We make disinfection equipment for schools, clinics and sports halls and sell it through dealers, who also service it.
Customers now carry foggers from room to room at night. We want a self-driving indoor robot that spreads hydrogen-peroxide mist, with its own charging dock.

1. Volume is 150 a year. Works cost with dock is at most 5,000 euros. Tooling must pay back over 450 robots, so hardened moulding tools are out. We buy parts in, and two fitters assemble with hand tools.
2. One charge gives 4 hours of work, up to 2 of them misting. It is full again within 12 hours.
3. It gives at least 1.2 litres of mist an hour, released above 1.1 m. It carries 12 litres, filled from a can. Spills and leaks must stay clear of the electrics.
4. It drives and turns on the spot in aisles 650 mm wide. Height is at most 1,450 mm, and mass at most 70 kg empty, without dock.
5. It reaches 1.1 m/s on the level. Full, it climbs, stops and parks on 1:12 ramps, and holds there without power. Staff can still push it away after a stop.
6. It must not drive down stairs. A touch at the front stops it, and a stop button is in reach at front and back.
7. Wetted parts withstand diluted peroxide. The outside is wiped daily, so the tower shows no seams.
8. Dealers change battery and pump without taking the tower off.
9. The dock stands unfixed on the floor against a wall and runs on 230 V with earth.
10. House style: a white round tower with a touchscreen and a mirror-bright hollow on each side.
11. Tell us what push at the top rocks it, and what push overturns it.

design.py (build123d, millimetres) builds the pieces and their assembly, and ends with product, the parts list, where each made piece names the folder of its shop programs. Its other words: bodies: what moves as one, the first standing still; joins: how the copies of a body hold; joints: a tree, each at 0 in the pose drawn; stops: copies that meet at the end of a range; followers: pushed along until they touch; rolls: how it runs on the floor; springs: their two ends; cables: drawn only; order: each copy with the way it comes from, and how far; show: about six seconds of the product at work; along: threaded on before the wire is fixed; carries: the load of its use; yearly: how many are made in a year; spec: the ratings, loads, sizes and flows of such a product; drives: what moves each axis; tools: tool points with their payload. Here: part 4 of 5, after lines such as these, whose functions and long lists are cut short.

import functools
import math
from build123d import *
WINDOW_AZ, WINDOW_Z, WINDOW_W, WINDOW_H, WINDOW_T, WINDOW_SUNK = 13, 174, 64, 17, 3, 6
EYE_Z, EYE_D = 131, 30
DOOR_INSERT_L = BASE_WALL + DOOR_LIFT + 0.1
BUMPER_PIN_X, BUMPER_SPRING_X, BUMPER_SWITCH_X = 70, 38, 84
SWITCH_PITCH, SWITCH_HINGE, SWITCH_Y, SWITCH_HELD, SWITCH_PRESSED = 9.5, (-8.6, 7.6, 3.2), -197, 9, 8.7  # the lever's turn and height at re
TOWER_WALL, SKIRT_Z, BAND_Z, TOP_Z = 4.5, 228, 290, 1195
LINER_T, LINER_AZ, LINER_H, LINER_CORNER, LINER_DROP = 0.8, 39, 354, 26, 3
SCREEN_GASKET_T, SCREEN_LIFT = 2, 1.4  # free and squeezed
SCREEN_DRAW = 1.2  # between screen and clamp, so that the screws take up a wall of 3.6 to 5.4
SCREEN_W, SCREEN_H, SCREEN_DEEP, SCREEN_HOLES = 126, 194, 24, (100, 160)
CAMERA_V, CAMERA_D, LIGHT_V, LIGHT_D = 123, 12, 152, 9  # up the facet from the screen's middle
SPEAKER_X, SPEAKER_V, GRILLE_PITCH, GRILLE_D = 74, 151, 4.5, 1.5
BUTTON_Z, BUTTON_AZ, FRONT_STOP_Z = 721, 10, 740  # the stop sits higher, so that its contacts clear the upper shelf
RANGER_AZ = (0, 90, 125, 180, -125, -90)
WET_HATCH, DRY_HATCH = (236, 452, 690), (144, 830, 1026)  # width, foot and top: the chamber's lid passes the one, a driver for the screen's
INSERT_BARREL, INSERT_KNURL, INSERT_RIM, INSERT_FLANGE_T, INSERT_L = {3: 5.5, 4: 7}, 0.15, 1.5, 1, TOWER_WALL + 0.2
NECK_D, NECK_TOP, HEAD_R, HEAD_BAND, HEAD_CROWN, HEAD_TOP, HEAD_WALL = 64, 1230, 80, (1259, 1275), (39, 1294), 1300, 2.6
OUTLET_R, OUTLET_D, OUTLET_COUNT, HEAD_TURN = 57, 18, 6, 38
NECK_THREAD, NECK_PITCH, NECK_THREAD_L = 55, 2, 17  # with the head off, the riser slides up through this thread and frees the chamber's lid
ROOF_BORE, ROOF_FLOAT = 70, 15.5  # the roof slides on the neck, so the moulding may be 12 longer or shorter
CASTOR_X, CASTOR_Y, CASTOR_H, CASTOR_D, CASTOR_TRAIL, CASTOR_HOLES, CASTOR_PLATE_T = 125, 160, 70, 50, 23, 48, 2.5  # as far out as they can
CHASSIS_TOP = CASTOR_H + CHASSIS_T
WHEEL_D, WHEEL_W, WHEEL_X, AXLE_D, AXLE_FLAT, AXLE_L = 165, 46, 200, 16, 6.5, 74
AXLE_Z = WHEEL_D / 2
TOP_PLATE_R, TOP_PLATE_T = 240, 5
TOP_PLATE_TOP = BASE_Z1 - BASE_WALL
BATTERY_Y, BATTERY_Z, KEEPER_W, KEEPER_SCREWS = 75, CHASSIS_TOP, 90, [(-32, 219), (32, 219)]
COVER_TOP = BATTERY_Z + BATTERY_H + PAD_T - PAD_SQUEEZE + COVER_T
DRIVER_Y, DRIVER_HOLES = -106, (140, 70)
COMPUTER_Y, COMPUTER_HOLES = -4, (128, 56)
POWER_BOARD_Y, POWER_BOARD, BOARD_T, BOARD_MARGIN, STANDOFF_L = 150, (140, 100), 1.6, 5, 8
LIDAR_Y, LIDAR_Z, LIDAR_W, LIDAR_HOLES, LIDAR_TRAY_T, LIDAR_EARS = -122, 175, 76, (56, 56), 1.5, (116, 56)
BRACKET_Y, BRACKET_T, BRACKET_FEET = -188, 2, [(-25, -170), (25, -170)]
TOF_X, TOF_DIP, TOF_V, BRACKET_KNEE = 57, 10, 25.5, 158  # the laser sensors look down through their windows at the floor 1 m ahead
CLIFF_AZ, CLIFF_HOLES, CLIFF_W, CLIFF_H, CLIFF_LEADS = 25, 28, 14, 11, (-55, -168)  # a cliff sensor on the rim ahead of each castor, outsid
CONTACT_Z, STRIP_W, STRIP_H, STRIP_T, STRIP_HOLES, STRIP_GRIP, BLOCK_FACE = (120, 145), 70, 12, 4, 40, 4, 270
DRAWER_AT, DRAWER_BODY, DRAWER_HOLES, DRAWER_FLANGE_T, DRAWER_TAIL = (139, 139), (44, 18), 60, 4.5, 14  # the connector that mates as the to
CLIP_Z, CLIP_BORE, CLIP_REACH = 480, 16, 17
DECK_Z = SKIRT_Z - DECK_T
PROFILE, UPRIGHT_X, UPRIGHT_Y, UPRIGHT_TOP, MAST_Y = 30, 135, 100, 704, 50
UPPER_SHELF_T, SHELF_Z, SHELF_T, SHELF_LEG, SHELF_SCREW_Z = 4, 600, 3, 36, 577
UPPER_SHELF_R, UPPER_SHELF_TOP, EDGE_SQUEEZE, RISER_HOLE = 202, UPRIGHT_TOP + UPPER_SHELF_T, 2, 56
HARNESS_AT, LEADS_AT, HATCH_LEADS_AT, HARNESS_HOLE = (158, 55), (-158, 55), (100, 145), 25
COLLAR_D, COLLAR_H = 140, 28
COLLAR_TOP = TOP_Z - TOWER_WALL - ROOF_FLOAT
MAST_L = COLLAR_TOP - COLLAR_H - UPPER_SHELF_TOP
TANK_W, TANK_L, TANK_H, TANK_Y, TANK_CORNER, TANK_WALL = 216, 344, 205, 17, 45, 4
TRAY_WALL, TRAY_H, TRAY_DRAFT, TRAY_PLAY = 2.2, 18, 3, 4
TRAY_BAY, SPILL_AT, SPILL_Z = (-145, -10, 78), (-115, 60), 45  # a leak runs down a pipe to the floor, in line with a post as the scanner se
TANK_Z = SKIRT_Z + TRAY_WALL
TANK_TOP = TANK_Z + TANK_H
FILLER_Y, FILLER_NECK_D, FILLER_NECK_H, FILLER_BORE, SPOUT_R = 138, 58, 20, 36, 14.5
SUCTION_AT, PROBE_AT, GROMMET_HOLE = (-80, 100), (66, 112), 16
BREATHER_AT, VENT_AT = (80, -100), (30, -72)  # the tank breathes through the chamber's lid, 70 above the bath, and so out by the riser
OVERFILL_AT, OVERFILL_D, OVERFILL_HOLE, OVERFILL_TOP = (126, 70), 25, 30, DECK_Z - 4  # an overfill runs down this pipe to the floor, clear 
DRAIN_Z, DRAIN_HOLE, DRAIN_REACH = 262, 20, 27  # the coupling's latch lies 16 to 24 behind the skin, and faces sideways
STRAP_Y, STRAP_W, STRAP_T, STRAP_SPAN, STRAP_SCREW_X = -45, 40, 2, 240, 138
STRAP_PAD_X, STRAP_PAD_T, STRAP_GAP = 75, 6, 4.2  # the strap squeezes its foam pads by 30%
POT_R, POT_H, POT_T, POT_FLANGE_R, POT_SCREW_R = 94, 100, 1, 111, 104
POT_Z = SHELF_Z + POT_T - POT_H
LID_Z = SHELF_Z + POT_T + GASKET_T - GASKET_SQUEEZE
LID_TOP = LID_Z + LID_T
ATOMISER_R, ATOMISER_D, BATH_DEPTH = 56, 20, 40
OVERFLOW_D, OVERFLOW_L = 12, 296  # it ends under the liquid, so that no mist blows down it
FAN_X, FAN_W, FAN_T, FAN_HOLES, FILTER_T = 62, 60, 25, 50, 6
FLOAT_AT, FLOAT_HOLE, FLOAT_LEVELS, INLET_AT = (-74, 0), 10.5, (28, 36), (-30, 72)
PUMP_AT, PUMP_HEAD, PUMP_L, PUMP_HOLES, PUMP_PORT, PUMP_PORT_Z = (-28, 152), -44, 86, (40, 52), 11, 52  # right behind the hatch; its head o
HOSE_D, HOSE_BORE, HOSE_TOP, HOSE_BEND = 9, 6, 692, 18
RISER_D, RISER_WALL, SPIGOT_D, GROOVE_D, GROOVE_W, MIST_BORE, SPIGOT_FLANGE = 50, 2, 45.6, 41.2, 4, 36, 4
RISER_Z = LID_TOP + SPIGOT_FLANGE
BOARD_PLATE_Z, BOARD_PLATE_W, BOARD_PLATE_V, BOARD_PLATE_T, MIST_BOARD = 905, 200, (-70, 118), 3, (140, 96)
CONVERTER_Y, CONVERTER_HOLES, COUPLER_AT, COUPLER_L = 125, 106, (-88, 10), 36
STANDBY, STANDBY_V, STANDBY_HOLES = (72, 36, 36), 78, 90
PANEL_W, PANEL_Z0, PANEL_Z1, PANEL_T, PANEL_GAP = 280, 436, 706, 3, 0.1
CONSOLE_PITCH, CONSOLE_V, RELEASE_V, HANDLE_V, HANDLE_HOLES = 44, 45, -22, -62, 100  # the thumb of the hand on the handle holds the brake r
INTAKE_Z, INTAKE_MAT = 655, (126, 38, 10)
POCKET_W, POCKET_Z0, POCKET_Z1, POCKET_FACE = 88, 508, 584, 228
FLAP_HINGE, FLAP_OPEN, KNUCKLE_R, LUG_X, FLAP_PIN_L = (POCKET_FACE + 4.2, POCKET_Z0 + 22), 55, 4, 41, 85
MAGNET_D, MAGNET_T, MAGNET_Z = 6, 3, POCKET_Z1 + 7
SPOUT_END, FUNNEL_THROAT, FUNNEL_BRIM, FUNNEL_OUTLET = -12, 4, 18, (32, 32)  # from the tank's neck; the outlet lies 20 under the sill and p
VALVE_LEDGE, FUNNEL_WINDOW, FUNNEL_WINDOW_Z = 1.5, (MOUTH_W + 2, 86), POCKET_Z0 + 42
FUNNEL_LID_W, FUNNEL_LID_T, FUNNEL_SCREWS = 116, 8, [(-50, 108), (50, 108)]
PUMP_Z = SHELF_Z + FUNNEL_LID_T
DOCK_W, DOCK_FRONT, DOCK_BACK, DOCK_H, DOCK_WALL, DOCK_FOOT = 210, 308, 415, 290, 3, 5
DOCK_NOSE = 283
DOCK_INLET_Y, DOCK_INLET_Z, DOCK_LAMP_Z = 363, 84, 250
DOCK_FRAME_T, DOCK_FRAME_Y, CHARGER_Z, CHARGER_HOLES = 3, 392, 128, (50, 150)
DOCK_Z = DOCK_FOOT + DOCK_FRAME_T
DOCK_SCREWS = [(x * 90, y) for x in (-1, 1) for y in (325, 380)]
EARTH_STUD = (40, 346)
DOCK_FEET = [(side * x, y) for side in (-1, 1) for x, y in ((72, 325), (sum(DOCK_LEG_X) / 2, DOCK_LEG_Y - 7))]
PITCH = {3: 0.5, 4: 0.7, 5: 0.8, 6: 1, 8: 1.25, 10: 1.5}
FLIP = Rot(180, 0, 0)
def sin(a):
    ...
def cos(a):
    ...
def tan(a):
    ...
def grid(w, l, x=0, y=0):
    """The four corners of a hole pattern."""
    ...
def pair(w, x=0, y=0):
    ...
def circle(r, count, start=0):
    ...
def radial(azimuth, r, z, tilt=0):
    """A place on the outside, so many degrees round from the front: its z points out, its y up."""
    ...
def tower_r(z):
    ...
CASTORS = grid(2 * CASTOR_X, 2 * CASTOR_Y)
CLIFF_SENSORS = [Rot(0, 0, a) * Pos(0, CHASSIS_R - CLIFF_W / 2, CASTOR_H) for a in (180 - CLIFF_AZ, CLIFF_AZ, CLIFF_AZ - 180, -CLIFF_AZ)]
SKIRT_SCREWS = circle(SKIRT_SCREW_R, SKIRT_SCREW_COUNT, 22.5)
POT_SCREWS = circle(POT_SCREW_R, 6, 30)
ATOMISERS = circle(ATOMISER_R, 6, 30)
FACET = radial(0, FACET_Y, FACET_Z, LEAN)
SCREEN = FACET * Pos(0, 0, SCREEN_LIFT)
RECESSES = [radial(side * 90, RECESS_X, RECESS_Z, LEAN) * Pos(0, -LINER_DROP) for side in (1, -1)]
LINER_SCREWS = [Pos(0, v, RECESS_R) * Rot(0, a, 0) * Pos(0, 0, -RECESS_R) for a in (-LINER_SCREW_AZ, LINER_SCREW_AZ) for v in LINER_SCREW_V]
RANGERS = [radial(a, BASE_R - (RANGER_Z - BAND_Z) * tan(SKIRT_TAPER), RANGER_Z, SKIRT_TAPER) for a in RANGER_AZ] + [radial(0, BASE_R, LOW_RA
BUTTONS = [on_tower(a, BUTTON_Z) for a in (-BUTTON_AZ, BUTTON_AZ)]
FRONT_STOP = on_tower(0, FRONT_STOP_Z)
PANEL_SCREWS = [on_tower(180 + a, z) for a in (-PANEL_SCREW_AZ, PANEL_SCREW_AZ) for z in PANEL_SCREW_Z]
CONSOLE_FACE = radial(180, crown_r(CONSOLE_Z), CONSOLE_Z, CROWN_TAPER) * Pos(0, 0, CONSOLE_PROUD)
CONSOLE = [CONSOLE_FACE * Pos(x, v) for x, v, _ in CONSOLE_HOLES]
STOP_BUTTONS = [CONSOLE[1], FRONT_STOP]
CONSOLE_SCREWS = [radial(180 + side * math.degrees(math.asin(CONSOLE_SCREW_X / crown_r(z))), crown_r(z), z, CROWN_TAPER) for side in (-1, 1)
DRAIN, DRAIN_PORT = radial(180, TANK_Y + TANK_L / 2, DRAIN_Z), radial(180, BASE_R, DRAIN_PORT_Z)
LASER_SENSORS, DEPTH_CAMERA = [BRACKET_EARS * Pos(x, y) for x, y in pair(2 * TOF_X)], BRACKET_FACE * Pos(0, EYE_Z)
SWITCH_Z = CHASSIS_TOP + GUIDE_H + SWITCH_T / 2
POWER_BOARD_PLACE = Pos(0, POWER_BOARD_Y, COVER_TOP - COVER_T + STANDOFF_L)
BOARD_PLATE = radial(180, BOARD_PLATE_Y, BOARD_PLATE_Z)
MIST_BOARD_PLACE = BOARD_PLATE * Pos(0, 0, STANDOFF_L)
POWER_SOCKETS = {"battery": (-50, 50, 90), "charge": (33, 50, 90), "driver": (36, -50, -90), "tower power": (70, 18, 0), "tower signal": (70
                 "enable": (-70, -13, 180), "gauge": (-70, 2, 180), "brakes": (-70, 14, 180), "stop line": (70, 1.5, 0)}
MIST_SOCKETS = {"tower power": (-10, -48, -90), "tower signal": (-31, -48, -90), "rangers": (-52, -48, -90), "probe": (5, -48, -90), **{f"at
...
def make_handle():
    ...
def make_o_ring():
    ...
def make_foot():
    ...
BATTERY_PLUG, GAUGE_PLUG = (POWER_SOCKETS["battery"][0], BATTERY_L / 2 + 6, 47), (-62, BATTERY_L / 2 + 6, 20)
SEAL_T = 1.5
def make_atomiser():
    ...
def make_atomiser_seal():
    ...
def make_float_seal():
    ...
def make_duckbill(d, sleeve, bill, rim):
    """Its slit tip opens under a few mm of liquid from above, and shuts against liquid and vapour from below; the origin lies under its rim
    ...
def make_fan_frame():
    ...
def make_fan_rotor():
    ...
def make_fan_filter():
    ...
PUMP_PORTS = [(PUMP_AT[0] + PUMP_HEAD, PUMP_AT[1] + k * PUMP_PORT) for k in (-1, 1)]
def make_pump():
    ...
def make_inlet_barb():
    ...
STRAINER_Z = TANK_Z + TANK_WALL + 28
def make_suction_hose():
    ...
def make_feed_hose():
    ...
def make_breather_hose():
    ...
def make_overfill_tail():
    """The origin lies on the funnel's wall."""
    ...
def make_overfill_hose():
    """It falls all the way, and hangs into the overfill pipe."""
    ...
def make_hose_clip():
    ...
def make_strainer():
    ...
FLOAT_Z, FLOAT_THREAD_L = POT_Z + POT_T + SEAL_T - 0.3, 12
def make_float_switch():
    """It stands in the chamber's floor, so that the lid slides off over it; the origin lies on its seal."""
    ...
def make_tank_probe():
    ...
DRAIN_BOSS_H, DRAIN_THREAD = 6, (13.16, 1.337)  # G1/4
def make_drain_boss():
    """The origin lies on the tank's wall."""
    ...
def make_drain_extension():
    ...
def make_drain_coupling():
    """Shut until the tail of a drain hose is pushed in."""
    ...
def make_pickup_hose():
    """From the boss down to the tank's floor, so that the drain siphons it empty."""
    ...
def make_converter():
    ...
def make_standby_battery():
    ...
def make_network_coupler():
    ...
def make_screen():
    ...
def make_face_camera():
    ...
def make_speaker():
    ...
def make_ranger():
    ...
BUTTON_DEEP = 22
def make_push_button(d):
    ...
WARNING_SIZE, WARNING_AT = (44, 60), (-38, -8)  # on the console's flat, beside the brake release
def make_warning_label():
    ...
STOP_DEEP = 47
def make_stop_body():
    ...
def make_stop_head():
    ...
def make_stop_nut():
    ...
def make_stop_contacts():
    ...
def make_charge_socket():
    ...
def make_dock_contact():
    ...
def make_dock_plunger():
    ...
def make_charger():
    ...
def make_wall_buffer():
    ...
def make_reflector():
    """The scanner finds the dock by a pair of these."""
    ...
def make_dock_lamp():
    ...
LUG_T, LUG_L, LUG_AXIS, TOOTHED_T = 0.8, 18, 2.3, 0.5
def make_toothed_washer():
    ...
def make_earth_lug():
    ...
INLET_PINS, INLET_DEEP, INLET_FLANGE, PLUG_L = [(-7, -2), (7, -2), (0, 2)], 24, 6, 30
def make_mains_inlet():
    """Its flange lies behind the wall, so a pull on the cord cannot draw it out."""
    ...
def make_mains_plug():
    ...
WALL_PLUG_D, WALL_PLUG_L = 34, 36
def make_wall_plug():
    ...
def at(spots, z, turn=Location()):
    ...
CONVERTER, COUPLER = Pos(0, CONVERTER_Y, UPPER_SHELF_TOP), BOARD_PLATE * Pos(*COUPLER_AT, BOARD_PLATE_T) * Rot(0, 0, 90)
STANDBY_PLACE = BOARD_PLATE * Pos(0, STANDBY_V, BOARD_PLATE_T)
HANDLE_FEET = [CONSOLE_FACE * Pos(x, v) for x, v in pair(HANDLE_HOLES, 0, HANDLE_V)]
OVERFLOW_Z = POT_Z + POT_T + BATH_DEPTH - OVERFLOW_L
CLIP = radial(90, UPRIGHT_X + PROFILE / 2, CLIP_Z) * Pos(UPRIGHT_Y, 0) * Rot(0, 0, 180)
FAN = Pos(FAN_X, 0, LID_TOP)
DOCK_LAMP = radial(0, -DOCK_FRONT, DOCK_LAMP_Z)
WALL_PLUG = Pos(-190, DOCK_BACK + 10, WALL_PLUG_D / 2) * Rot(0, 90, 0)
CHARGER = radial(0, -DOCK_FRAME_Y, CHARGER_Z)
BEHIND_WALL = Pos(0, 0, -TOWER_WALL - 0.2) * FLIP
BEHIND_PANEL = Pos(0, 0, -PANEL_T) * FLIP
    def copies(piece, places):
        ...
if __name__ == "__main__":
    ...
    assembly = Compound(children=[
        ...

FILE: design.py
        BOARD_PLATE * make_board_plate(),  # Board plate-1
        STANDBY_PLACE * make_standby_battery(),  # Standby battery-1
        *copies(make_clinch_nut(), [BOARD_PLATE * Pos(x, y) * FLIP for x, y in STANDBY_SCREWS]),  # Standby nut
        *copies(make_button_screw(4, 10), [STANDBY_PLACE * Pos(x, y, 3) for x, y in pair(STANDBY_HOLES)]),  # Standby screw
        MIST_BOARD_PLACE * make_mist_board(),  # Mist board-1
        CONVERTER * make_converter(),  # Mist converter-1
        *copies(make_clinch_nut(), at(CONVERTER_SCREWS, UPRIGHT_TOP, FLIP)),  # Converter nut
        *copies(make_button_screw(4, 10), at(CONVERTER_SCREWS, UPPER_SHELF_TOP + 3)),  # Converter screw
        COUPLER * make_network_coupler(),  # Network coupler-1
        # Tank and mist unit
        Pos(0, 0, SKIRT_Z) * make_drip_tray(),  # Drip tray-1
        Pos(*SPILL_AT, TANK_Z) * make_grommet(GROMMET_HOLE, OVERFLOW_D - 0.6, TRAY_WALL),  # Tray grommet-1
        Pos(*SPILL_AT, TOP_PLATE_TOP) * make_grommet(GROMMET_HOLE, OVERFLOW_D - 0.6, TOP_PLATE_T),  # Spill grommet-1
        Pos(*SPILL_AT, SPILL_Z) * make_spill_pipe(),  # Spill pipe-1
        Pos(0, 0, TANK_Z) * make_tank(),  # Tank-1
        Pos(0, STRAP_Y, SKIRT_Z) * make_tank_strap(),  # Tank strap-1
        *copies(make_strap_pad(), at([(-STRAP_PAD_X, STRAP_Y), (STRAP_PAD_X, STRAP_Y)], TANK_TOP)),  # Strap pad
        *copies(make_button_screw(4, 6), at(STRAP_SCREWS, SKIRT_Z + STRAP_T)),  # Strap screw
        *copies(make_grommet(GROMMET_HOLE, OVERFLOW_D - 0.6, TANK_WALL), at([(0, 0), PROBE_AT], TANK_TOP)),  # Tank grommet
        *copies(make_grommet(GROMMET_HOLE, HOSE_D - 0.8, TANK_WALL), at([SUCTION_AT, BREATHER_AT], TANK_TOP)),  # Hose grommet
        *copies(make_grommet(GROMMET_HOLE, HOSE_D, SHELF_T), at([SUCTION_AT, BREATHER_AT], SHELF_Z)),  # Shelf grommet
        Pos(*PROBE_AT, TANK_TOP) * make_tank_probe(),  # Tank probe-1
        Pos(0, 0, 0) * make_breather_hose(),  # Breather hose-1
        Pos(0, FILLER_Y, TANK_TOP + FILLER_NECK_H) * make_grommet(FILLER_BORE, 2 * SPOUT_R - 1.5, TANK_WALL),  # Filler grommet-1
        DRAIN * make_drain_boss(),  # Drain boss-1
        DRAIN * make_pickup_hose(),  # Pickup hose-1
        DRAIN * Pos(0, 0, DRAIN_BOSS_H) * make_drain_extension(),  # Drain extension-1
        DRAIN * Pos(0, 0, DRAIN_BOSS_H + DRAIN_REACH) * Rot(0, 0, 90) * make_drain_coupling(),  # Drain coupling-1
        Pos(0, 0, POT_Z) * make_mist_chamber(),  # Mist chamber-1
        Pos(0, 0, POT_Z + POT_T) * make_grommet(GROMMET_HOLE, OVERFLOW_D - 0.6, POT_T),  # Chamber grommet-1
        Pos(0, 0, OVERFLOW_Z) * make_overflow_pipe(),  # Overflow pipe-1
        Pos(0, 0, OVERFLOW_Z + 18) * make_duckbill(OVERFLOW_D - 2 * PIPE_WALL + 0.4, 10, 8, 0),  # Return valve-1
        *copies(make_atomiser(), at(ATOMISERS, POT_Z - SEAL_T + 0.3)),  # Atomiser
        *copies(make_atomiser_seal(), at(ATOMISERS, POT_Z - SEAL_T + 0.3)),  # Atomiser seal
        *copies(make_panel_nut(ATOMISER_D, 26, 6), at(ATOMISERS, POT_Z + POT_T)),  # Atomiser nut
        Pos(0, 0, SHELF_Z + POT_T) * make_chamber_gasket(),  # Chamber gasket-1
        Pos(0, 0, LID_Z) * make_chamber_lid(),  # Chamber lid-1
        *copies(make_clinch_nut(), at(SHELF_CLINCHES, SHELF_Z - SHELF_T, FLIP)),  # Shelf nut
        *copies(make_cap_screw(4, 20), at(POT_SCREWS, LID_TOP)),  # Lid screw
        Pos(*FLOAT_AT, FLOAT_Z) * make_float_switch(),  # Float switch-1
        Pos(*FLOAT_AT, FLOAT_Z - SEAL_T) * make_float_seal(),  # Float seal-1
        Pos(*FLOAT_AT, POT_Z) * FLIP * make_panel_nut(10, 14, 4),  # Float nut-1
        *copies(make_inlet_barb(), at(LID_TAPS[10], LID_TOP)),  # Inlet barb
        FAN * make_fan_frame(),  # Blower frame-1
        FAN * make_fan_rotor(),  # Blower rotor-1
        FAN * Pos(0, 0, FAN_T) * make_fan_filter(),  # Blower filter-1
        *copies(make_cap_screw(4, 40), at(LID_TAPS[4], LID_TOP + FAN_T + FILTER_T)),  # Blower screw
        FUNNEL * make_filler_funnel(),  # Filler funnel-1
        FUNNEL * Pos(0, 0, FUNNEL_THROAT + PANEL_T) * make_duckbill(2 * (SPOUT_R - PANEL_T) + 0.3, 5, 13, VALVE_LEDGE - 0.2),  # Filler valve-1
        Pos(0, 0, SHELF_Z) * make_funnel_lid(),  # Funnel lid-1
        *copies(make_thumb_screw(4, 16), at(FUNNEL_SCREWS, PUMP_Z)),  # Funnel screw
        FILLER_MOUTH * make_filler_gasket(),  # Filler gasket-1
        FUNNEL * FUNNEL_TAIL * make_overfill_tail(),  # Overfill tail-1
        Pos(0, 0, 0) * make_overfill_hose(),  # Overfill hose-1
        Pos(*OVERFILL_AT, SPILL_Z) * make_overfill_pipe(),  # Overfill pipe-1
        Pos(*PUMP_AT, PUMP_Z) * make_pump(),  # Feed pump-1
        *copies(make_button_screw(4, 10), at(FUNNEL_LID_TAPS[4], PUMP_Z + 2)),  # Pump screw
        Pos(0, 0, 0) * make_suction_hose(),  # Suction hose-1
        Pos(0, 0, 0) * make_feed_hose(),  # Feed hose-1
        *copies(make_hose_clip(), at(PUMP_PORTS, PUMP_Z + PUMP_PORT_Z + 1.5) + at(LID_TAPS[10], LID_TOP + 9.5)),  # Hose clip
        Pos(*SUCTION_AT, STRAINER_Z) * make_strainer(),  # Strainer-1
        Pos(0, 0, LID_TOP) * make_riser_spigot(),  # Riser spigot-1
        Pos(0, 0, RISER_Z) * make_riser(),  # Riser-1
        *copies(make_o_ring(), [Pos(0, 0, z + GROOVE_W / 2) for z in (LID_TOP + SPIGOT_GROOVE, NECK_GROOVE)]),  # Riser seal
        # Tower shell and head
        Pos(0, 0, 0) * make_tower_shell(),  # Tower shell-1
        Pos(0, 0, TOP_Z) * make_grommet(ROOF_BORE, NECK_D - 0.6, TOWER_WALL),  # Roof grommet-1
        *copies(make_roof_plug(), ROOF),  # Roof plug
        Pos(0, 0, 0) * make_drain_cover(),  # Drain cover-1
        *copies(make_flanged_insert(4, INSERT_L), at(SKIRT_SCREWS, SKIRT_Z, FLIP) + PANEL_SCREWS + CONSOLE_SCREWS),  # Shell insert
        *copies(make_skirt_screw(), at(SKIRT_SCREWS, DECK_Z, FLIP)),  # Skirt screw
        *copies(make_button_screw(4, 8), [place * Pos(0, 0, PANEL_GAP + PANEL_T) for place in PANEL_SCREWS + CONSOLE_SCREWS]),  # Shell screw
        *copies(make_liner(), RECESSES),  # Liner
        *copies(make_flanged_insert(3, INSERT_L), [recess * screw for recess in RECESSES for screw in LINER_SCREWS]),  # Liner insert
        *copies(make_button_screw(3, 6), [recess * screw * Pos(0, 0, LINER_T) for recess in RECESSES for screw in LINER_SCREWS]),  # Liner screw
        SCREEN * make_screen(),  # Screen-1
        SCREEN * Pos(0, 0, -SCREEN_GASKET_T) * make_screen_gasket(),  # Screen gasket-1
        FACET * make_screen_clamp(),  # Screen clamp-1
        *copies(make_button_screw(4, 10), [SCREEN * Pos(x, y, -SCREEN_DEEP - SCREEN_DRAW - 3) * FLIP for x, y in grid(*SCREEN_HOLES)]),  # Screen screw
        FACET * make_face_camera(),  # Face camera-1
        *copies(make_speaker(), [FACET * Pos(x, SPEAKER_V, -TOWER_WALL) for x in (-SPEAKER_X, SPEAKER_X)]),  # Speaker
        *copies(make_ranger(), RANGERS),  # Ranger
        *copies(make_push_button(12), BUTTONS),  # Front button
        *copies(make_panel_nut(12, 14, 3), [place * BEHIND_WALL for place in BUTTONS]),  # Button nut
        Pos(0, 0, 0) * make_neck(),  # Neck-1
        Pos(0, 0, 0) * make_head_bowl(),  # Head bowl-1
        Rot(0, 0, HEAD_TURN) * make_head_cap(),  # Head cap-1
        # Service panel
        Pos(0, 0, 0) * make_service_panel(),  # Service panel-1
        radial(180, POCKET_FACE, INTAKE_Z) * BEHIND_PANEL * make_intake_filter(),  # Intake filter-1
        Pos(0, *FLAP_HINGE) * make_filler_flap(),  # Filler flap-1
        Pos(-FLAP_PIN_L / 2, *FLAP_HINGE) * Rot(0, 90, 0) * make_dowel(3, FLAP_PIN_L),  # Flap pin-1
        *copies(make_magnet(), [CATCH * Pos(0, 0, z) for z in (0.2, -MAGNET_T)]),  # Flap magnet
        # Console
        CONSOLE_FACE * make_console_panel(),  # Console panel-1
        CONSOLE_FACE * Pos(*WARNING_AT) * make_warning_label(),  # Warning label-1
        CONSOLE_FACE * Pos(0, HANDLE_V) * make_handle(),  # Handle-1
        *copies(make_wide_washer(), [place * BEHIND_PANEL for place in HANDLE_FEET]),  # Handle washer
        *copies(make_button_screw(6, 12), [place * BEHIND_PANEL * Pos(0, 0, WIDE_WASHER_T) for place in HANDLE_FEET]),  # Handle screw
        CONSOLE[3] * make_push_button(16),  # Release button-1
        CONSOLE[0] * make_push_button(16),  # Power button-1
        CONSOLE[2] * make_charge_socket(),  # Charge socket-1
        *copies(make_panel_nut(16, 19, 3), [CONSOLE[k] * BEHIND_PANEL for k in (0, 2, 3)]),  # Console nut
        *copies(make_stop_body(), STOP_BUTTONS),  # Stop body
        *copies(make_stop_head(), STOP_BUTTONS),  # Stop head
        *copies(make_stop_nut(), [CONSOLE[1] * Pos(0, 0, 2 - PANEL_T), FRONT_STOP * Pos(0, 0, 1.5 - TOWER_WALL)]),  # Stop nut
        *copies(make_stop_contacts(), STOP_BUTTONS),  # Stop contacts
        # Dock
        Pos(0, 0, 0) * make_dock_case(),  # Dock case-1
        Pos(0, 0, 0) * make_dock_frame(),  # Dock frame-1
        *copies(make_insert(3, 3), at(DOCK_SCREWS, DOCK_Z, FLIP)),  # Dock insert
        *copies(make_button_screw(3, 6), at(DOCK_SCREWS, DOCK_FOOT, FLIP)),  # Dock screw
        Pos(*EARTH_STUD, DOCK_FOOT) * FLIP * make_button_screw(4, 10),  # Earth screw-1
        Pos(*EARTH_STUD, DOCK_Z) * make_earth_lug(),  # Earth lug-1
        Pos(*EARTH_STUD, DOCK_Z + LUG_T) * make_toothed_washer(),  # Toothed washer-1
        Pos(*EARTH_STUD, DOCK_Z + LUG_T + TOOTHED_T) * make_panel_nut(4, 7, 3.2),  # Earth nut-1
        *copies(make_foot(), at(DOCK_FEET, DOCK_FOOT)),  # Dock foot
        CHARGER * make_charger(),  # Charger-1
        *copies(make_button_screw(4, 8), [CHARGER * Pos(x, y, -DOCK_FRAME_T) * FLIP for x, y in grid(*CHARGER_HOLES)]),  # Charger screw
        *copies(make_dock_contact(), DOCK_CONTACTS),  # Dock contact
        *copies(make_dock_plunger(), DOCK_CONTACTS),  # Dock plunger
        *copies(make_panel_nut(12, 17, 4), [place * Pos(0, 0, -DOCK_WALL) * FLIP for place in DOCK_CONTACTS]),  # Contact nut
        DOCK_LAMP * make_dock_lamp(),  # Dock lamp-1
        DOCK_INLET * make_mains_inlet(),  # Mains inlet-1
        *copies(make_button_screw(3, 10), [DOCK_INLET * Pos(x, y) for x, y in INLET_SCREWS]),  # Inlet screw
        *copies(make_insert(4, 4), DOCK_BUFFERS),  # Buffer insert
        *copies(make_wall_buffer(), DOCK_BUFFERS),  # Wall buffer
        *copies(make_reflector(), DOCK_REFLECTORS),  # Dock reflector
        DOCK_INLET * make_mains_plug(),  # Mains plug-1
        WALL_PLUG * make_wall_plug(),  # Wall plug-1
    ])


PLUGGED = 3  # how far a cable ends inside its socket


def spot(place, x=0, y=0, z=0):
    return [round(v, 2) for v in (place * Pos(x, y, z)).position]


def normal(place, length=1):
    return [round(length * v, 4) for v in Plane(place).z_dir]


def socket(board, x, y, way, out=0, aside=0):
    """A point so far out of the mouth of a board's socket."""
    if way is None:
        return spot(board, x + aside, y, BOARD_T + 10 + out)
    return spot(board * Pos(x, y) * Rot(0, 0, way), out, aside, BOARD_T + 4)


def from_power(name, out):
    return [socket(POWER_BOARD_PLACE, *POWER_SOCKETS[name], reach) for reach in (-PLUGGED, out)]


def to_mist(name, out, aside=0):
    return [socket(MIST_BOARD_PLACE, *MIST_SOCKETS[name], reach, aside) for reach in (out, -PLUGGED)]


def along(place, start, end, x=0, y=0):
    return [spot(place, x, y, start), spot(place, x, y, end)]


def lead(d, finish, way, body="frame"):
    """A cable through points, each with its heading."""
    return {"d": d, "finish": finish, "through": [[body, [round(v, 2) for v in point], [round(v, 3) for v in Vector(*heading).normalized()]] for point, heading in way]}


def cable(d, finish, *corners, body="frame", bend=4.5):
    """Straight runs from corner to corner, bent at a radius of 4.5 diameters where the runs have room."""
    corners = [Vector(*corner) for corner in corners]
    runs = [b - a for a, b in zip(corners, corners[1:])]
    halves = [0] + [tan(u.get_angle(v) / 2) for u, v in zip(runs, runs[1:])] + [0]
    room = [run.length / (a + b) for run, a, b in zip(runs, halves, halves[1:])]
    way = [(corners[0], runs[0])]
    for k in range(1, len(runs)):
        reach = min(bend * d, room[k - 1], room[k]) * halves[k]
        way += [(corners[k] - runs[k - 1].normalized() * reach, runs[k - 1]), (corners[k] + runs[k].normalized() * reach, runs[k])]
    way.append((corners[-1], runs[-1]))
    return lead(d, finish, [step for k, step in enumerate(way) if k == 0 or (step[0] - way[k - 1][0]).length > 1], body)


def motor_cable(s, side):
    """Its first bend rides with the axle, and the arch after it takes up the suspension's travel."""
    riding = lead(6, BLACK, [((s * (WHEEL_X - AXLE_L), 0, AXLE_Z), (-s, 0, 0)), ((s * 106, -12, AXLE_Z + 16), (0, -3, 4))], f"{side} carrier")
    fixed = lead(6, BLACK, [((s * 103, -55, 120), (0, -1, 0)), ((s * 100, DRIVER_Y + 14, 104), (0, -2, -1)), ((s * 70, DRIVER_Y - 10, CHASSIS_TOP + 18), (-s, 0, 0))])
    return {**riding, "through": riding["through"] + fixed["through"]}


def cliff_cable(sensor, castor):
    """Past its castor's plate, under the chassis to the grommet, and up to the driver."""
    side, rear = (math.copysign(1, v) for v in castor)
    u, v, low, high, x = CLIFF_LEADS[0] + 1.7 * side, CLIFF_LEADS[1] + 1.7 * rear, CASTOR_H - 16, 142 - 2 * rear, 2 * side - 36
    under = [(u, y, CASTOR_H - 5) for y in (100, v + 60)] if rear > 0 else []
    return cable(3, GREY, *[spot(sensor, 0, -inward, -5) for inward in (CLIFF_W / 2, 32)], *under,
                 (u, v, low), (u, v, high), *[(x, DRIVER_Y - 2 * rear, z) for z in (high, DRIVER_TOP)])


def round_wall(z, x):
    """Tied along the inside of the shell and up to the console's hatch, where the lead is plugged once the shell is on."""
    return [*[spot(radial(azimuth, tower_r(z) - 11, z)) for azimuth in range(45, 151, 15)], (x, 182, z), (x, 176, DRY_HATCH[1])]


def down_facet(x, z):
    """From the screen's plug down the inside of the shell's front."""
    return [*along(FACET, SCREEN_BACK, -55, x, -40), (x + 25, -125, 830), (x + 55, -172, z + 25)]


def to_drawer(x, z):
    """From below into the tail of the base's socket."""
    return [(DRAWER_AT[0] + x, DRAWER_AT[1], level) for level in (z, TOP_PLATE_TOP - DRAWER_TAIL + PLUGGED)]


def through_shelf(grommet_at, way, low, high):
    return [(grommet_at[0] + way[0], grommet_at[1] + way[1], z) for z in (low, high)]


def up_tower(x, way, high):
    """From the tower's plug round the rear upright, through the clip on it and through the upper shelf."""
    clip = spot(CLIP, CLIP_REACH, 0, CLIP_BORE / 2 + 2.1)
    return [*[(DRAWER_AT[0] + x, DRAWER_AT[1], z) for z in (DECK_Z + DRAWER_TAIL - PLUGGED, 265)], (163 + 1.3 * way[0], 135 + 1.3 * way[1], 330),
            *through_shelf(clip, way, CLIP_Z - 35, CLIP_Z + 35), *through_shelf(HARNESS_AT, way, 640, high)]


def under_chamber(start, way):
    """Over the tank to the side, and up through the upper shelf."""
    low = TANK_TOP + 18 + way[0]
    return [start, (*start[:2], low), *through_shelf(LEADS_AT, way, low, 742 - 2 * way[0] + 0.4 * way[1])]


def atomiser_cable(k, j):
    way, mouth = under_chamber((*ATOMISERS[j], ATOMISER_Z), LEAD_WAYS[j]), to_mist(f"atomisers {k // 2 + 1}", 0, 5 * (k % 2) - 2.5)[1]
    return cable(3, BLACK, *way, (*mouth[:2], way[-1][2]), mouth)


def service_loop(name, x, out):
    """It hangs behind the console, which comes 200 off the tower before a lead is taut."""
    over, mouth = to_mist(name, out)
    return [(x, 166, 805), (x, over[1], 805), over, mouth]

def round_skirt(a, b):
    """From one ranger to the next, along the inside of the skirt."""
    start, end = spot(RANGERS[a], -20, 0, -10.6), spot(RANGERS[b], 20, 0, -10.6)
    turn = (RANGER_AZ[a] - RANGER_AZ[b]) % 360 / 2
    return lead(3, GREY, [(point, (-cos(azimuth), -sin(azimuth), 0)) for point, azimuth in ((start, RANGER_AZ[a]), (spot(radial(RANGER_AZ[a] - turn, 232, start[2])), RANGER_AZ[a] - turn), (end, RANGER_AZ[b]))])


BLACK, RED, GREY, BLUE, BROWN, EARTH = "black rubber", "red rubber", "grey rubber", "#2b5aa6 rubber", "#6b4226 rubber", "green and yellow rubber"
PAIR = ((RED, -1), (BLACK, 1))
PLUG_Y, PLUG_Z, SIDE_PLUG_Z, DRIVER_TOP, MOTOR_PLUG_TOP = COMPUTER_Y - 44, COVER_TOP + 11, COVER_TOP + 13, CHASSIS_TOP + 38, CHASSIS_TOP + 24
ATOMISER_Z = POT_Z - SEAL_T + 0.3 - 26
CHARGER_TERMINALS = (DOCK_FRAME_Y - 16, CHARGER_Z - 99)
LAMP_OUTPUT = (DOCK_FRAME_Y - 34, CHARGER_Z + 70)
PACK_PLUG, PACK_GAUGE = (spot(Pos(0, BATTERY_Y, BATTERY_Z), *plug) for plug in (BATTERY_PLUG, GAUGE_PLUG))
SCREEN_BACK = SCREEN_LIFT - SCREEN_DEEP - 4

# Rails
#   24 V, 30 A     battery (7S, 21 to 29.4 V), XT60, fuse F1 of the power board; plug and fuses lie behind the battery door
#   24 V drives, 22 A  through relays K1 and K2 (30 A) in series: K3 charges the bus through R5, and K2 bridges both half a second later
#   24 V mist, 7 A  from the drive rail through fuse F2 (10 A) and the tower power cable to the mist converter, which gives a steady 24 V, 5.4 A
#   24 V logic, 1.5 A  fuse F3 (3 A) and the power button, tower signal cable
#   24 V brake release, 0.8 A  from fuse F3 or from the standby battery, whichever is higher, through the release button and the tower signal cable
#   12 V, 2 A      U1 of the power board for the navigation computer; U1 of the mist board for the screen
#   5 V            the computer's ports (1.5 A) for scanner, laser sensors and depth camera; the driver's for the cliff sensors; U2 of the mist board (1 A) for controller, rangers and probe
#   230 V, 1 A     wall plug, cord and inlet of the dock, by insulated receptacles to the fused charger; the earth wire ends on a stud of the dock frame
#   29.4 V, 4 A    charger in the dock, plungers, strips (or the rear socket), diode D2, shunt R3 and fuse F4 (10 A) into the battery
# Stop circuit
#   two channels, each with a contact of its own in the rear stop and in the front stop, and a latch relay of its own: after a stop only the front reset button brings them back
#   RUN_A gives plus to K1, RUN_B gives minus to K2 and K3: a bridge to a supply, or a welded contact, leaves the other channel, and a bridge between the two drops both
#   they run in a cable and plugs of their own, with a blank pin between them, and between empty cavities in the tower's plug
#   either opens: the mist ends, and the driver, whose enable lies across the two, brakes at 1.5 m/s2 (0.4 m from full speed); a second later the relays drop
#   the controller watches both channels and the drive rail before and after K2, and refuses the reset if one has stuck
# Brakes
#   without power the hubs' springs brake with 2 x 4 Nm, 97 N at the floor, against 59 N on a ramp of 1:12
#   the release button lifts them for as long as it is held, also after a stop, with the robot switched off, a fuse blown or the battery flat or out; it then rolls at 25 N on the handle
# Stairs
#   the laser sensors see the floor 1.1 m before the castors, and a stop from full speed takes 0.4 m and 0.2 m to react: the robot drives fast only over floor that they have seen
#   elsewhere (backward, in tight turns, with a sensor blind) it creeps at 0.1 m/s and stops in 9 mm; a cliff sensor leads each castor by 35 mm and more
# Loads and inputs
#   hub motors, 6 A each, 15 A peak, with Hall sensors, encoders and brakes (0.4 A): the driver's two channels, one motor cable each
#   brakes: the driver's brake output and the release button meet in two diodes of the power board, whose brake lead ends in both motor plugs
#   motor driver: driver cable and enable lead from the power board, CAN cable from the computer
#   two bumper switches, four cliff sensors: the driver's limit inputs, so that a knock, a drop or a broken wire bars driving that way without the computer
#   scanner, two laser sensors, depth camera: the computer's front plugs, one cable each; near obstacles it slows to 0.1 m/s, which stops within the bumper's stroke
#   six atomisers, 0.83 A each: Q1 to Q3 of the mist board, in pairs; pump, 0.4 A: Q4; blower, 0.1 A: Q5; each output has its own fuse, each load its lead
#   the pump runs from the float's low level to its high one, a quarter of the time; the atomisers stop if the low level lasts, and the overflow is only a safeguard
#   float switch, tank probe, home button, stop channels, drive rail, charging current: inputs of the mist board's controller; seven rangers and the battery's gauge: RS485
#   the probe calls "full" through screen and speakers at 12 l, which leaves room for the bath; what is poured beyond the tank's brim runs down the overfill pipe
#   charging current ends the docking move and bars driving off on the cord; the dock's lamp has an output of its own on the charger
#   screen: supply lead from the mist board, network cable from the computer by the coupler behind the console; it feeds the face camera and the speakers
CABLES = [
    # Base
    cable(6, RED, PACK_PLUG, (PACK_PLUG[0], POWER_BOARD_Y + 90, PACK_PLUG[2]), *from_power("battery", 40)[::-1]),
    cable(3, GREY, PACK_GAUGE, (PACK_GAUGE[0], 226, PACK_GAUGE[2]), (-98, 215, 120), *from_power("gauge", 28)[::-1]),
    cable(6, RED, *from_power("driver", 36), (104, 64, 168), (104, DRIVER_Y + 30, 150), (36, DRIVER_Y + 30, 150), (36, DRIVER_Y + 30, DRIVER_TOP)),
    *[cable(3, colour, *[(-STRIP_HOLES / 2, y, z) for y in (BLOCK_FACE - STRIP_T / 2 - STRIP_GRIP - 2.2, 240)], (70 - 2 * aside, 234, z), (70 - 2 * aside, 230, 168),
            *[socket(POWER_BOARD_PLACE, *POWER_SOCKETS["charge"], out, aside) for out in (28 - aside, -2 * PLUGGED)]) for z, colour, aside in zip(CONTACT_Z, (BLACK, RED), (-2.5, 2.5))],
    cable(5, BLACK, *from_power("computer", 22), (-92, COMPUTER_Y + 10, SIDE_PLUG_Z), (-62, COMPUTER_Y + 10, SIDE_PLUG_Z)),
    cable(4, GREY, (-62, COMPUTER_Y - 10, SIDE_PLUG_Z), (-88, COMPUTER_Y - 10, SIDE_PLUG_Z), (-88, DRIVER_Y + 30, 136), (-41, DRIVER_Y + 30, 136), (-41, DRIVER_Y + 30, DRIVER_TOP)),
    cable(3, RED, *from_power("enable", 30), (-100, COMPUTER_Y - 10, SIDE_PLUG_Z), (-100, DRIVER_Y + 27, 141), (-32, DRIVER_Y + 27, 141), (-32, DRIVER_Y + 27, DRIVER_TOP)),
    motor_cable(1, "left"), motor_cable(-1, "right"),
    cable(3, BROWN, *from_power("brakes", 35), (-105, COMPUTER_Y - 10, SIDE_PLUG_Z), (-105, DRIVER_Y, 135), (-67, DRIVER_Y, 135), (-67, DRIVER_Y, MOTOR_PLUG_TOP)),
    cable(3, BROWN, *[(x, DRIVER_Y - 15, MOTOR_PLUG_TOP + up) for x, up in ((-67, 0), (-67, 20), (67, 20), (67, 0))]),
    *[cliff_cable(sensor, castor) for sensor, castor in zip(CLIFF_SENSORS, CASTORS)],
    cable(3, BLACK, (0, LIDAR_Y, LIDAR_Z - 2), (0, LIDAR_Y, LIDAR_Z - 18), (0, PLUG_Y - 12, PLUG_Z), (0, PLUG_Y, PLUG_Z)),
    *[cable(3, BLACK, *along(place, -1, -20), (s * TOF_X, PLUG_Y - 45, WINDOW_Z), (s * 45, PLUG_Y - 18, PLUG_Z), (s * 45, PLUG_Y, PLUG_Z)) for s, place in zip((-1, 1), LASER_SENSORS)],
    cable(4, BLACK, (0, BRACKET_Y + 1, EYE_Z), (0, BRACKET_Y + 25, EYE_Z), (20, PLUG_Y - 25, PLUG_Z), (20, PLUG_Y, PLUG_Z)),
    *[cable(1.6, colour, *[(s * x, y, SWITCH_Z) for x, y in ((BUMPER_SWITCH_X + tab, SWITCH_Y - 9.3), (BUMPER_SWITCH_X + tab, SWITCH_Y - 18 + k), (108 - k, SWITCH_Y - 18 + k), (108 - k, -175))],
            *[(s * (36 + 3 * k), DRIVER_Y - 30, DRIVER_TOP + up) for up in (20, 0)]) for s in (-1, 1) for (colour, k), tab in zip(PAIR, (-0.8, 8))],
    # To the base's socket: these are plugged from the open side, before the base shell goes on
    cable(7, RED, *from_power("tower power", 28), (98, POWER_BOARD_Y + 18, 112), *to_drawer(15, 112)),
    cable(5, GREY, *from_power("tower signal", 22), (92, POWER_BOARD_Y - 18, 130), *to_drawer(-14, 130)),
    cable(4, RED, *from_power("stop line", 20), (90, POWER_BOARD_Y + 1.5, 122), *to_drawer(-5, 122)),
    cable(5, BLUE, (62, COMPUTER_Y + 10, SIDE_PLUG_Z), (92, COMPUTER_Y + 10, SIDE_PLUG_Z), (92, 50, 104), (92, 125, 104), *to_drawer(2, 104)),
    # From the tower's plug up to the mist board
    cable(7, RED, *up_tower(15, HARNESS_WAYS[0], 758), *to_mist("tower power", 99), bend=3.5),
    cable(5, GREY, *up_tower(-14, HARNESS_WAYS[1], 730), (70, 86, 730), *to_mist("tower signal", 60), bend=3.5),
    cable(4, RED, *up_tower(-5, HARNESS_WAYS[2], 738), (75, 112, 738), *to_mist("stop line", 20)),
    cable(5, BLUE, *up_tower(2, HARNESS_WAYS[3], 746), *[spot(COUPLER, x, 0, 12) for x in (746 - BOARD_PLATE_Z - COUPLER_AT[1], -COUPLER_L / 2 + 12)]),
    cable(6, RED, *[spot(CONVERTER, x, 0, z) for x, z in ((-45, 14), (-75, 14), (-75, 78), (8, 78))], *to_mist("converter", 30)),
    cable(3, RED, *[spot(STANDBY_PLACE, x, 0, 24) for x in (STANDBY[0] / 2, MIST_SOCKETS["standby"][0])], *to_mist("standby", 20)),
    # Mist unit
    *[atomiser_cable(k, j) for k, j in enumerate((0, 5, 1, 4, 2, 3))],
    *[cable(1.6, colour, *under_chamber((FLOAT_AT[0], FLOAT_AT[1] + 2.5 * y, FLOAT_Z - FLOAT_THREAD_L), (x, y)), (x - 90, y + 104, 762 - 2 * x), *to_mist("float", 20, 4 * y))
      for colour, (x, y) in zip((BLACK, RED, GREY), circle(0.95, 3))],
    cable(3, BLACK, (PUMP_AT[0] + PUMP_HEAD + PUMP_L, PUMP_AT[1], PUMP_Z + 26), *through_shelf(HATCH_LEADS_AT, HATCH_WAYS[1], PUMP_Z + 26, 860), *to_mist("pump", 30)),
    cable(3, BLACK, *[(FAN_X + 18, FAN_W / 2 + out, LID_TOP + 5) for out in (0, 30)], *through_shelf(HATCH_LEADS_AT, HATCH_WAYS[2], 640, 840), *to_mist("blower", 24)),
    cable(3, GREY, *[(*PROBE_AT, TANK_TOP + up) for up in (20, 90)], *through_shelf(HATCH_LEADS_AT, HATCH_WAYS[3], 570, 755), (80, 122, 770), (-5, 100, 775), *to_mist("probe", 30)),
    # Console
    cable(4, RED, *[spot(CONSOLE[1], 0, v, 8 - STOP_DEEP) for v in (-19, -35)], *service_loop("stop", 20, 42)),
    *[cable(d, RED, *along(CONSOLE[k], -BUTTON_DEEP, -BUTTON_DEEP - 18), *service_loop(name, x, out))
      for d, k, name, x, out in ((3, 0, "power button", CONSOLE_PITCH, 42), (4, 2, "charge", -CONSOLE_PITCH, 42), (3, 3, "release", -32, 52))],
    # Tower shell
    *[cable(3, GREY, *along(BUTTONS[k], -BUTTON_DEEP, -BUTTON_DEEP - 28 + 5 * k), *round_wall(BUTTON_Z + 4 * k, x), *to_mist("buttons", 36, aside))
      for k, (x, aside) in enumerate(((55, 3), (61, -3)))],
    cable(3, RED, *[spot(FRONT_STOP, 0, v, 8 - STOP_DEEP) for v in (19, 40)], *round_wall(BUTTON_Z + 8, 67), *to_mist("knob", 62)),
    cable(4, BLACK, *down_facet(21, BUTTON_Z + 14), *round_wall(BUTTON_Z + 14, 74), *to_mist("screen", 36)),
    cable(5, BLUE, *down_facet(27, BUTTON_Z + 22), *round_wall(BUTTON_Z + 22, 82), *[spot(COUPLER, x, 0, z) for x, z in ((56, 56), (56, 12), (COUPLER_L / 2 - 12, 12))]),
    cable(3, BLACK, *along(FACET, SCREEN_BACK, -44, 0, 55), *along(FACET, -44, -TOWER_WALL - 6, 0, (CAMERA_V + LIGHT_V) / 2)),
    *[cable(1.6, colour, *along(FACET, SCREEN_BACK, -42, s * 28 + k, 55), *along(FACET, -26, -TOWER_WALL - 6, s * SPEAKER_X + 2 * k, SPEAKER_V)) for s in (-1, 1) for colour, k in PAIR],
    cable(3, GREY, spot(RANGERS[2], 0, 9, -10.6), spot(RANGERS[2], 0, 70, -10.6), (163, 122, 540), *through_shelf(HATCH_LEADS_AT, HATCH_WAYS[0], 640, 780), (100, 120, 800), *to_mist("rangers", 30)),
    *[round_skirt(a, b) for a, b in ((2, 1), (1, 0), (0, 5), (5, 4), (4, 3))],
    cable(3, GREY, *[spot(RANGERS[0], 0, y, -10.6) for y in (-9, -30)], *[spot(RANGERS[6], 0, y, -10.6) for y in (22, 9)]),
    # Dock
    *[cable(2.4, colour, *along(DOCK_INLET, -INLET_DEEP, -INLET_DEEP - reach, *pin), *way, body="dock") for colour, pin, reach, way in zip((BROWN, BLUE, EARTH), INLET_PINS, (9, 12, 19), (
        [(72, DOCK_FRONT + 18, DOCK_INLET_Z), (40, DOCK_FRONT + 18, CHARGER_TERMINALS[1]), (40, *CHARGER_TERMINALS)],
        [(74, DOCK_INLET_Y, 45), (30, DOCK_FRONT + 34, 45), (30, DOCK_FRONT + 34, CHARGER_TERMINALS[1]), (30, *CHARGER_TERMINALS)],
        [(62, EARTH_STUD[1], 60), *[(EARTH_STUD[0] + LUG_L + out, EARTH_STUD[1], DOCK_Z + LUG_AXIS) for out in (9, 0)]]))],
    *[cable(3, colour, *along(place, -24, -reach), (x, DOCK_NOSE + reach, CHARGER_TERMINALS[1]), (x, *CHARGER_TERMINALS), body="dock") for place, colour, reach, x in zip(DOCK_CONTACTS, (BLACK, RED), (44, 54), (5, -10))],
    *[cable(1.6, colour, *along(DOCK_LAMP, -18, -34, 1.5 * k), (-30 + 2 * k, DOCK_FRONT + 34, LAMP_OUTPUT[1]), (-30 + 2 * k, *LAMP_OUTPUT), body="dock") for colour, k in PAIR],
    lead(6, BLACK, [(spot(DOCK_INLET, z=PLUG_L), (1, 0, 0)), ((182, 398, 125), (0, 1, 1)), ((140, 425, 133), (-1, 0, -0.2)), ((60, 425, 115), (-1, 0, 0)), ((-10, 425, 210), (0, 0, 1)), ((34, 425, 295), (0, 0, 1)),
                    ((-10, 425, 320), (-1, 0, 0)), ((-90, 425, 200), (0, 0, -1)), ((-90, 425, 80), (0, 0, -1)), (spot(WALL_PLUG, z=WALL_PLUG_L), (-1, 0, 0))], "dock"),
]


def n(name, *numbers):
    """Names of copies: n("Post", 4) gives 1 to 4, n("Post", 5, 8) gives 5 to 8."""
    first, last = (1, *numbers)[-2:]
    return [f"{name}-{k}" for k in range(first, last + 1)]


def made(name, material, finish, **more):
    return {name: {"folder": name.lower().replace(" ", "_"), "material": material, "finish": finish, **more}}


def unit(name, sold_as, material, finish, grams, **more):
    return {name: {"bought": sold_as, "material": material, "finish": finish, "grams": grams, **more}}


def grommet(name, material, hole, bore, panel, grams):
    return unit(name, f"push-fit {material} grommet, hole {hole}, bore {bore}, panel {panel}", material, "black rubber" if material == "rubber" else "grey rubber", grams)


def split_grommet(name, ways):
    return unit(name, f"slit silicone grommet, hole {HARNESS_HOLE}, panel {UPPER_SHELF_T}, for {len(ways)} cables up to {max(d for *_, d in ways)} mm", "silicone", "grey rubber", 5)


def thread(male, d, pitch, z0, z1, spots=((0, 0),)):
    return {"threads": [{"male": male, "d": d, "pitch": pitch, "from": [x, y, z0], "to": [x, y, z1]} for x, y in spots]}


def flanged_insert(name, d, length, grams):
    return unit(name, f"flanged heat-set insert M{d}, stainless, barrel {INSERT_BARREL[d]} x {length:g}", "stainless steel 303", "stainless steel", grams, **thread(False, d, PITCH[d], 0, -length - INSERT_FLANGE_T))


def put(names, way=(0, 0, 1), travel=60, **more):
    return {"put": [names] if isinstance(names, str) else names, "from": list(way), "travel": travel, **more}


def group(name, first, *steps):
    return {"group": name, "steps": [{"put": [first]}, *steps]}


def each(names, places, travel=20, sign=1):
    """One step for each copy, along its own axis."""
    return [put(name, normal(place, sign), travel) for name, place in zip(names, places)]


WHITE, BLACK_COAT, BELOW, FRONT, BACK = "#eceef2 plastic", "black paint", (0, 0, -1), (0, -1, 0), (0, 1, 0)
WHITE_RUBBER = "#eceef2 rubber"
HUB_MOTOR = "hub servo motor 6.5 inch, 24 V 150 W, 5 Nm, with Hall sensors, 4096-count encoder, 4 Nm spring-applied brake and tyre"
CASTOR = "swivel castor, top plate 60 x 60, 50 x 20 polyurethane, 40 kg"
LIDAR = "360 degree laser scanner with brushless motor, 25 m, 10 Hz, 5 V 2 W"
SWITCH = "subminiature microswitch with lever, 20 x 10, 5 A, solder"
BLOWER = "axial fan with brushless motor, 60 x 60 x 25, 24 V 2 W, 38 m3/h, IP68"
STOP = "emergency stop button 22 mm, 40 mm head, twist release, 2 NC"
DOCK_CONTACT = "spring-loaded charging contact M12, 10 A, 6 mm stroke, 2.5 N at half stroke"
DRAWER = "drawer connector for blind mating, IP65 when mated, 4 contacts of 15 A, 12 of 3 A and a shielded network insert"
STANDARD = {"Standoff": "STANDOFF M3x8", "Bumper insert": "INSERT M6x12", "Converter nut": "CLINCH M4", "Standby nut": "CLINCH M4", "Shelf nut": "CLINCH M4", "Flap magnet": "MAGNET 6x3",
            "Buffer insert": "INSERT M4x4", "Dock foot": "FOOT 12x5", "Dock insert": "INSERT M3x3"}
# The robot drives through its own fog: fasteners are stainless outside, in the lidar slot and on the wet side, and zinc-plated elsewhere
ZINC = {
    "Clamp screw": "ISO4762 M6x25", "Cover screw": "ISO7380 M5x8", "Board screw": "ISO7380 M3x6", "Computer screw": "ISO4762 M3x6", "Chassis screw": "ISO4762 M4x8", "Guide screw": "ISO4762 M5x25",
    "Switch screw": "TAPPING 2.2x13", "Sensor screw": "ISO7380 M3x8", "Lidar screw": "ISO7380 M3x6", "Tray screw": "ISO7380 M4x6", "Flag screw": "ISO4026 M3x10", "Flag nut": "ISO4032 M3",
    "Skid screw": "ISO10642 M6x20", "Tower screw": "ISO4762 M8x20", "Collar screw": "ISO4762 M8x30", "Converter screw": "ISO7380 M4x10", "Standby screw": "ISO7380 M4x10", "Screen screw": "ISO7380 M4x10",
    "Handle screw": "ISO7380 M6x12", "Dock screw": "ISO7380 M3x6", "Charger screw": "ISO7380 M4x8", "Earth screw": "ISO7380 M4x10", "Earth nut": "ISO4032 M4",
}
STAINLESS = {
    "Castor screw": "ISO7380 M6x8", "Post screw": "ISO7380 M6x16", "Cliff screw": "ISO4762 M3x16", "Tower dowel": "ISO2338 6x60", "Connector screw": "ISO7380 M4x8", "Ledge screw": "ISO7380 M4x10",
    "Ledge washer": "ISO7089 M4", "Door screw": "ISO7380 M4x8", "Strip screw": "ISO7380 M4x8", "Block screw": "ISO7380 M4x6", "Tray pin": "ISO2338 6x20", "Strap screw": "ISO7380 M4x6",
    "Slot screw": "ISO7380 M6x10", "Frame screw": "ISO7380 M8x20", "Lid screw": "ISO4762 M4x20", "Blower screw": "ISO4762 M4x40", "Pump screw": "ISO7380 M4x10",
    "Skirt screw": "ISO4017 M4x10", "Shell screw": "ISO7380 M4x8", "Liner screw": "ISO7380 M3x6", "Inlet screw": "ISO7380 M3x10",
}
PROFILE_ENDS = lambda length: {"threads": thread(False, 8, 1.25, 0, PROFILE_THREAD)["threads"] + thread(False, 8, 1.25, length, length - PROFILE_THREAD)["threads"]}
PIECES = {
    **made("Tower shell", "HDPE", WHITE), **made("Base shell", "HDPE", WHITE),
    **made("Bumper", "ABS", WHITE), **made("Head cap", "ABS", WHITE), **made("Head bowl", "ABS", WHITE),
    **made("Neck", "PVC", WHITE, **thread(True, NECK_THREAD, NECK_PITCH, COLLAR_TOP - NECK_THREAD_L, COLLAR_TOP - 4)),
    **made("Liner", "stainless steel 304", "#565c52 chrome"),
    **made("Sensor window", "acrylic", "#14161c plastic"), **made("Camera window", "acrylic", "#2a2c32 plastic"),
    **made("Service panel", "ABS", WHITE), **made("Console panel", "ABS", WHITE), **made("Filler funnel", "ABS", WHITE), **made("Funnel lid", "ABS", WHITE),
    **made("Filler flap", "PP", WHITE), **made("Screen clamp", "PA12", "grey plastic"),
    **made("Chassis plate", "mild steel S235", BLACK_COAT), **made("Top plate", "mild steel S235", BLACK_COAT), **made("Deck", "mild steel S235", BLACK_COAT),
    **made("Base post", "aluminium 6061-T6", "aluminium"), **made("Guide post", "hardened shaft steel", "chrome"),
    **made("Wheel carrier", "aluminium 6061-T6", "aluminium"), **made("Axle clamp", "aluminium 6061-T6", "aluminium"),
    **made("Wheel spring", "stainless steel 304", "stainless steel"), **made("Bumper spring", "stainless steel 304", "stainless steel"),
    **made("Buffer washer", "rubber EPDM", "black rubber"), **made("Buffer sleeve", "rubber EPDM", "black rubber"),
    **made("Battery door", "galvanised steel DX51D", "#eceef2 paint"), **made("Battery keeper", "galvanised steel DX51D", "zinc steel"), **made("Switch flag", "galvanised steel DX51D", "zinc steel"),
    **made("Battery pad", "foam", "black rubber"), **made("Strap pad", "foam", "black rubber"), **made("Screen gasket", "foam", "black rubber"),  # closed-cell EPDM, self-adhesive
    **made("Door gasket", "foam", "black rubber"), **made("Filler gasket", "foam", "black rubber"),  # the same
    **made("Intake filter", "foam", "dark grey rubber"), **made("Tip skid", "acetal (POM)", "black plastic"),
    **made("Battery cover", "galvanised steel DX51D", "zinc steel"), **made("Sensor bracket", "galvanised steel DX51D", "zinc steel"), **made("Lidar tray", "galvanised steel DX51D", "zinc steel"),
    **made("Bumper guide", "acetal (POM)", "black plastic"), **made("Contact block", "PA12", "dark grey plastic"), **made("Charging strip", "brass C260", "nickel"),
    **made("Power board", "FR4", "green"), **made("Mist board", "FR4", "green"),
    **made("Slot post", "stainless steel 303", "stainless steel", **thread(True, 8, 1.25, SLOT_POST_L + 3, SLOT_POST_L + SLOT_POST_STUD)),
    **made("Upright", "aluminium 6063-T6", "aluminium", **PROFILE_ENDS(UPRIGHT_TOP - SKIRT_Z)), **made("Mast", "aluminium 6063-T6", "aluminium", **PROFILE_ENDS(MAST_L)),
    **made("Chamber shelf", "aluminium 5052-H32", "aluminium"), **made("Upper shelf", "aluminium 5052-H32", "aluminium"), **made("Board plate", "aluminium 5052-H32", "aluminium"),
    **made("Neck collar", "aluminium 6061-T6", "aluminium", **thread(False, NECK_THREAD, NECK_PITCH, COLLAR_H, COLLAR_H - COLLAR_THREAD_L)),
    **made("Drip tray", "PP", "grey plastic"), **made("Tank", "HDPE", "#d9dde0 plastic"), **made("Tank strap", "stainless steel 304", "stainless steel"),
    **made("Mist chamber", "stainless steel 316", "stainless steel"), **made("Chamber gasket", "silicone", "#c8553c rubber"), **made("Chamber lid", "PP", "#d8d2c0 plastic"),
    **made("Riser spigot", "PP", "#d8d2c0 plastic"), **made("Riser", "PP", "grey plastic"), **made("Overflow pipe", "PP", "grey plastic"),
    **made("Overfill pipe", "PP", "black plastic"), **made("Spill pipe", "PP", "black plastic"),
    **made("Dock case", "PP V0", WHITE), **made("Dock frame", "galvanised steel DX51D", "zinc steel"),
    **{name: {"bought": size} for name, size in STANDARD.items()},
    **{name: {"bought": size, "material": "zinc steel", "finish": "zinc steel"} for name, size in ZINC.items()},
    **{name: {"bought": size, "material": "stainless steel 316", "finish": "stainless steel"} for name, size in STAINLESS.items()},
    "Riser seal": {"bought": "ORING 40x3", "material": "rubber FKM"},
    **unit("Castor plate", CASTOR, "zinc steel", "zinc steel", 86), **unit("Castor fork", CASTOR, "zinc steel", "zinc steel", 93), **unit("Castor wheel", CASTOR, "polyurethane", "grey plastic", 33),
    **unit("Hub stator", HUB_MOTOR, "steel", "steel", 1500), **unit("Hub bearing", HUB_MOTOR, "bearing steel", "steel", 39),
    **unit("Hub rotor", HUB_MOTOR, "aluminium", "black paint", 1100), **unit("Tyre", HUB_MOTOR, "rubber", "black rubber", 420), **unit("Hub brake", HUB_MOTOR, "steel", "steel", 320),
    **unit("Carrier bush", "stainless linear ball bush 12 x 21 x 57, long, with a wiper seal at each end, 657 N", "stainless steel 440C", "stainless steel", 80),
    **unit("Keeper screw", "knurled thumb screw DIN 464 M5 x 10", "zinc steel", "zinc steel", 16, **thread(True, 5, 0.8, 0, -10)),
    **unit("Funnel screw", "knurled thumb screw DIN 464 M4 x 16, A4", "stainless steel 316", "stainless steel", 9, **thread(True, 4, 0.7, 0, -16)),
    **unit("Cliff sensor", "infrared cliff sensor, 20 to 200 mm, switching output, 5 V 0.1 W, IP65", "PC", "black plastic", 6),
    **unit("Mist converter", "potted buck-boost converter, 18 to 36 V in, 24 V 8 A out, IP67", "aluminium", "aluminium", 340),
    **unit("Network coupler", "RJ45 coupler with a self-adhesive foot", "ABS", "grey plastic", 10),
    **unit("Battery", "lithium-ion battery pack 7S, 25.2 V 30 Ah, with protection board, RS485 gauge, thermistor and handle", "PVC", "#2b5aa6 plastic", 4900),
    **unit("Motor driver", "two-channel hub servo driver, 24 V, 2 x 15 A, 2 x 30 A peak, CAN, with isolated enable and limit inputs and a brake output of 1 A", "aluminium", "black paint", 430),
    **unit("Navigation computer", "fanless navigation computer with gyro and Wi-Fi, 12 V 12 W", "aluminium", "dark grey paint", 380),
    **unit("Lidar base", LIDAR, "PC", "black plastic", 130, **thread(False, 3, 0.5, 0, 7, grid(*LIDAR_HOLES))), **unit("Lidar head", LIDAR, "PC", "black plastic", 60),
    **unit("Laser sensor", "solid-state laser line sensor, 70 degrees wide, 4 m, 5 V 1 W", "PC", "black plastic", 30, **thread(False, 3, 0.5, 0, 7, [(-14, 0), (14, 0)])),
    **unit("Depth camera", "time-of-flight depth camera, 5 V 2.5 W", "aluminium", "black paint", 95, **thread(False, 3, 0.5, 0, 7, [(-14, 0), (14, 0)])),
    **unit("Bumper pin", "shoulder screw 8 x 40, M6, ISO 7379, A4", "stainless steel 316", "stainless steel", 23, **thread(True, 6, 1, 0, -11)),
    **unit("Bumper switch", SWITCH, "pbt", "black plastic", 1.3), **unit("Switch lever", SWITCH, "stainless steel 301", "stainless steel", 0.15), **unit("Switch terminals", SWITCH, "brass", "silver-plated", 0.28),
    **unit("Slot nut", "T-slot nut for 30 mm profile, slot 8, M6", "mild steel", "zinc steel", 8, **thread(False, 6, 1, -0.7, -7)),
    **unit("Base socket", f"socket of a {DRAWER}", "pbt, glass-filled", "black plastic", 45), **unit("Tower plug", f"floating plug of a {DRAWER}", "pbt, glass-filled", "black plastic", 42),
    **unit("Standby battery", "lithium primary battery pack 24 V 1.5 Ah (8 x CR123A), with protection fuse and thermistor, in a flanged case", "ABS", "black plastic", 165),
    **flanged_insert("Shell insert", 4, INSERT_L, 1.6), **flanged_insert("Door insert", 4, DOOR_INSERT_L, 1.8), **flanged_insert("Liner insert", 3, INSERT_L, 1.1),
    **unit("Handle", "bridge handle, 100 between its M6 bushes, 1000 N", "pa6, glass-filled", "grey plastic", 55, **thread(False, 6, 1, 0, HANDLE_THREAD, pair(HANDLE_HOLES))),
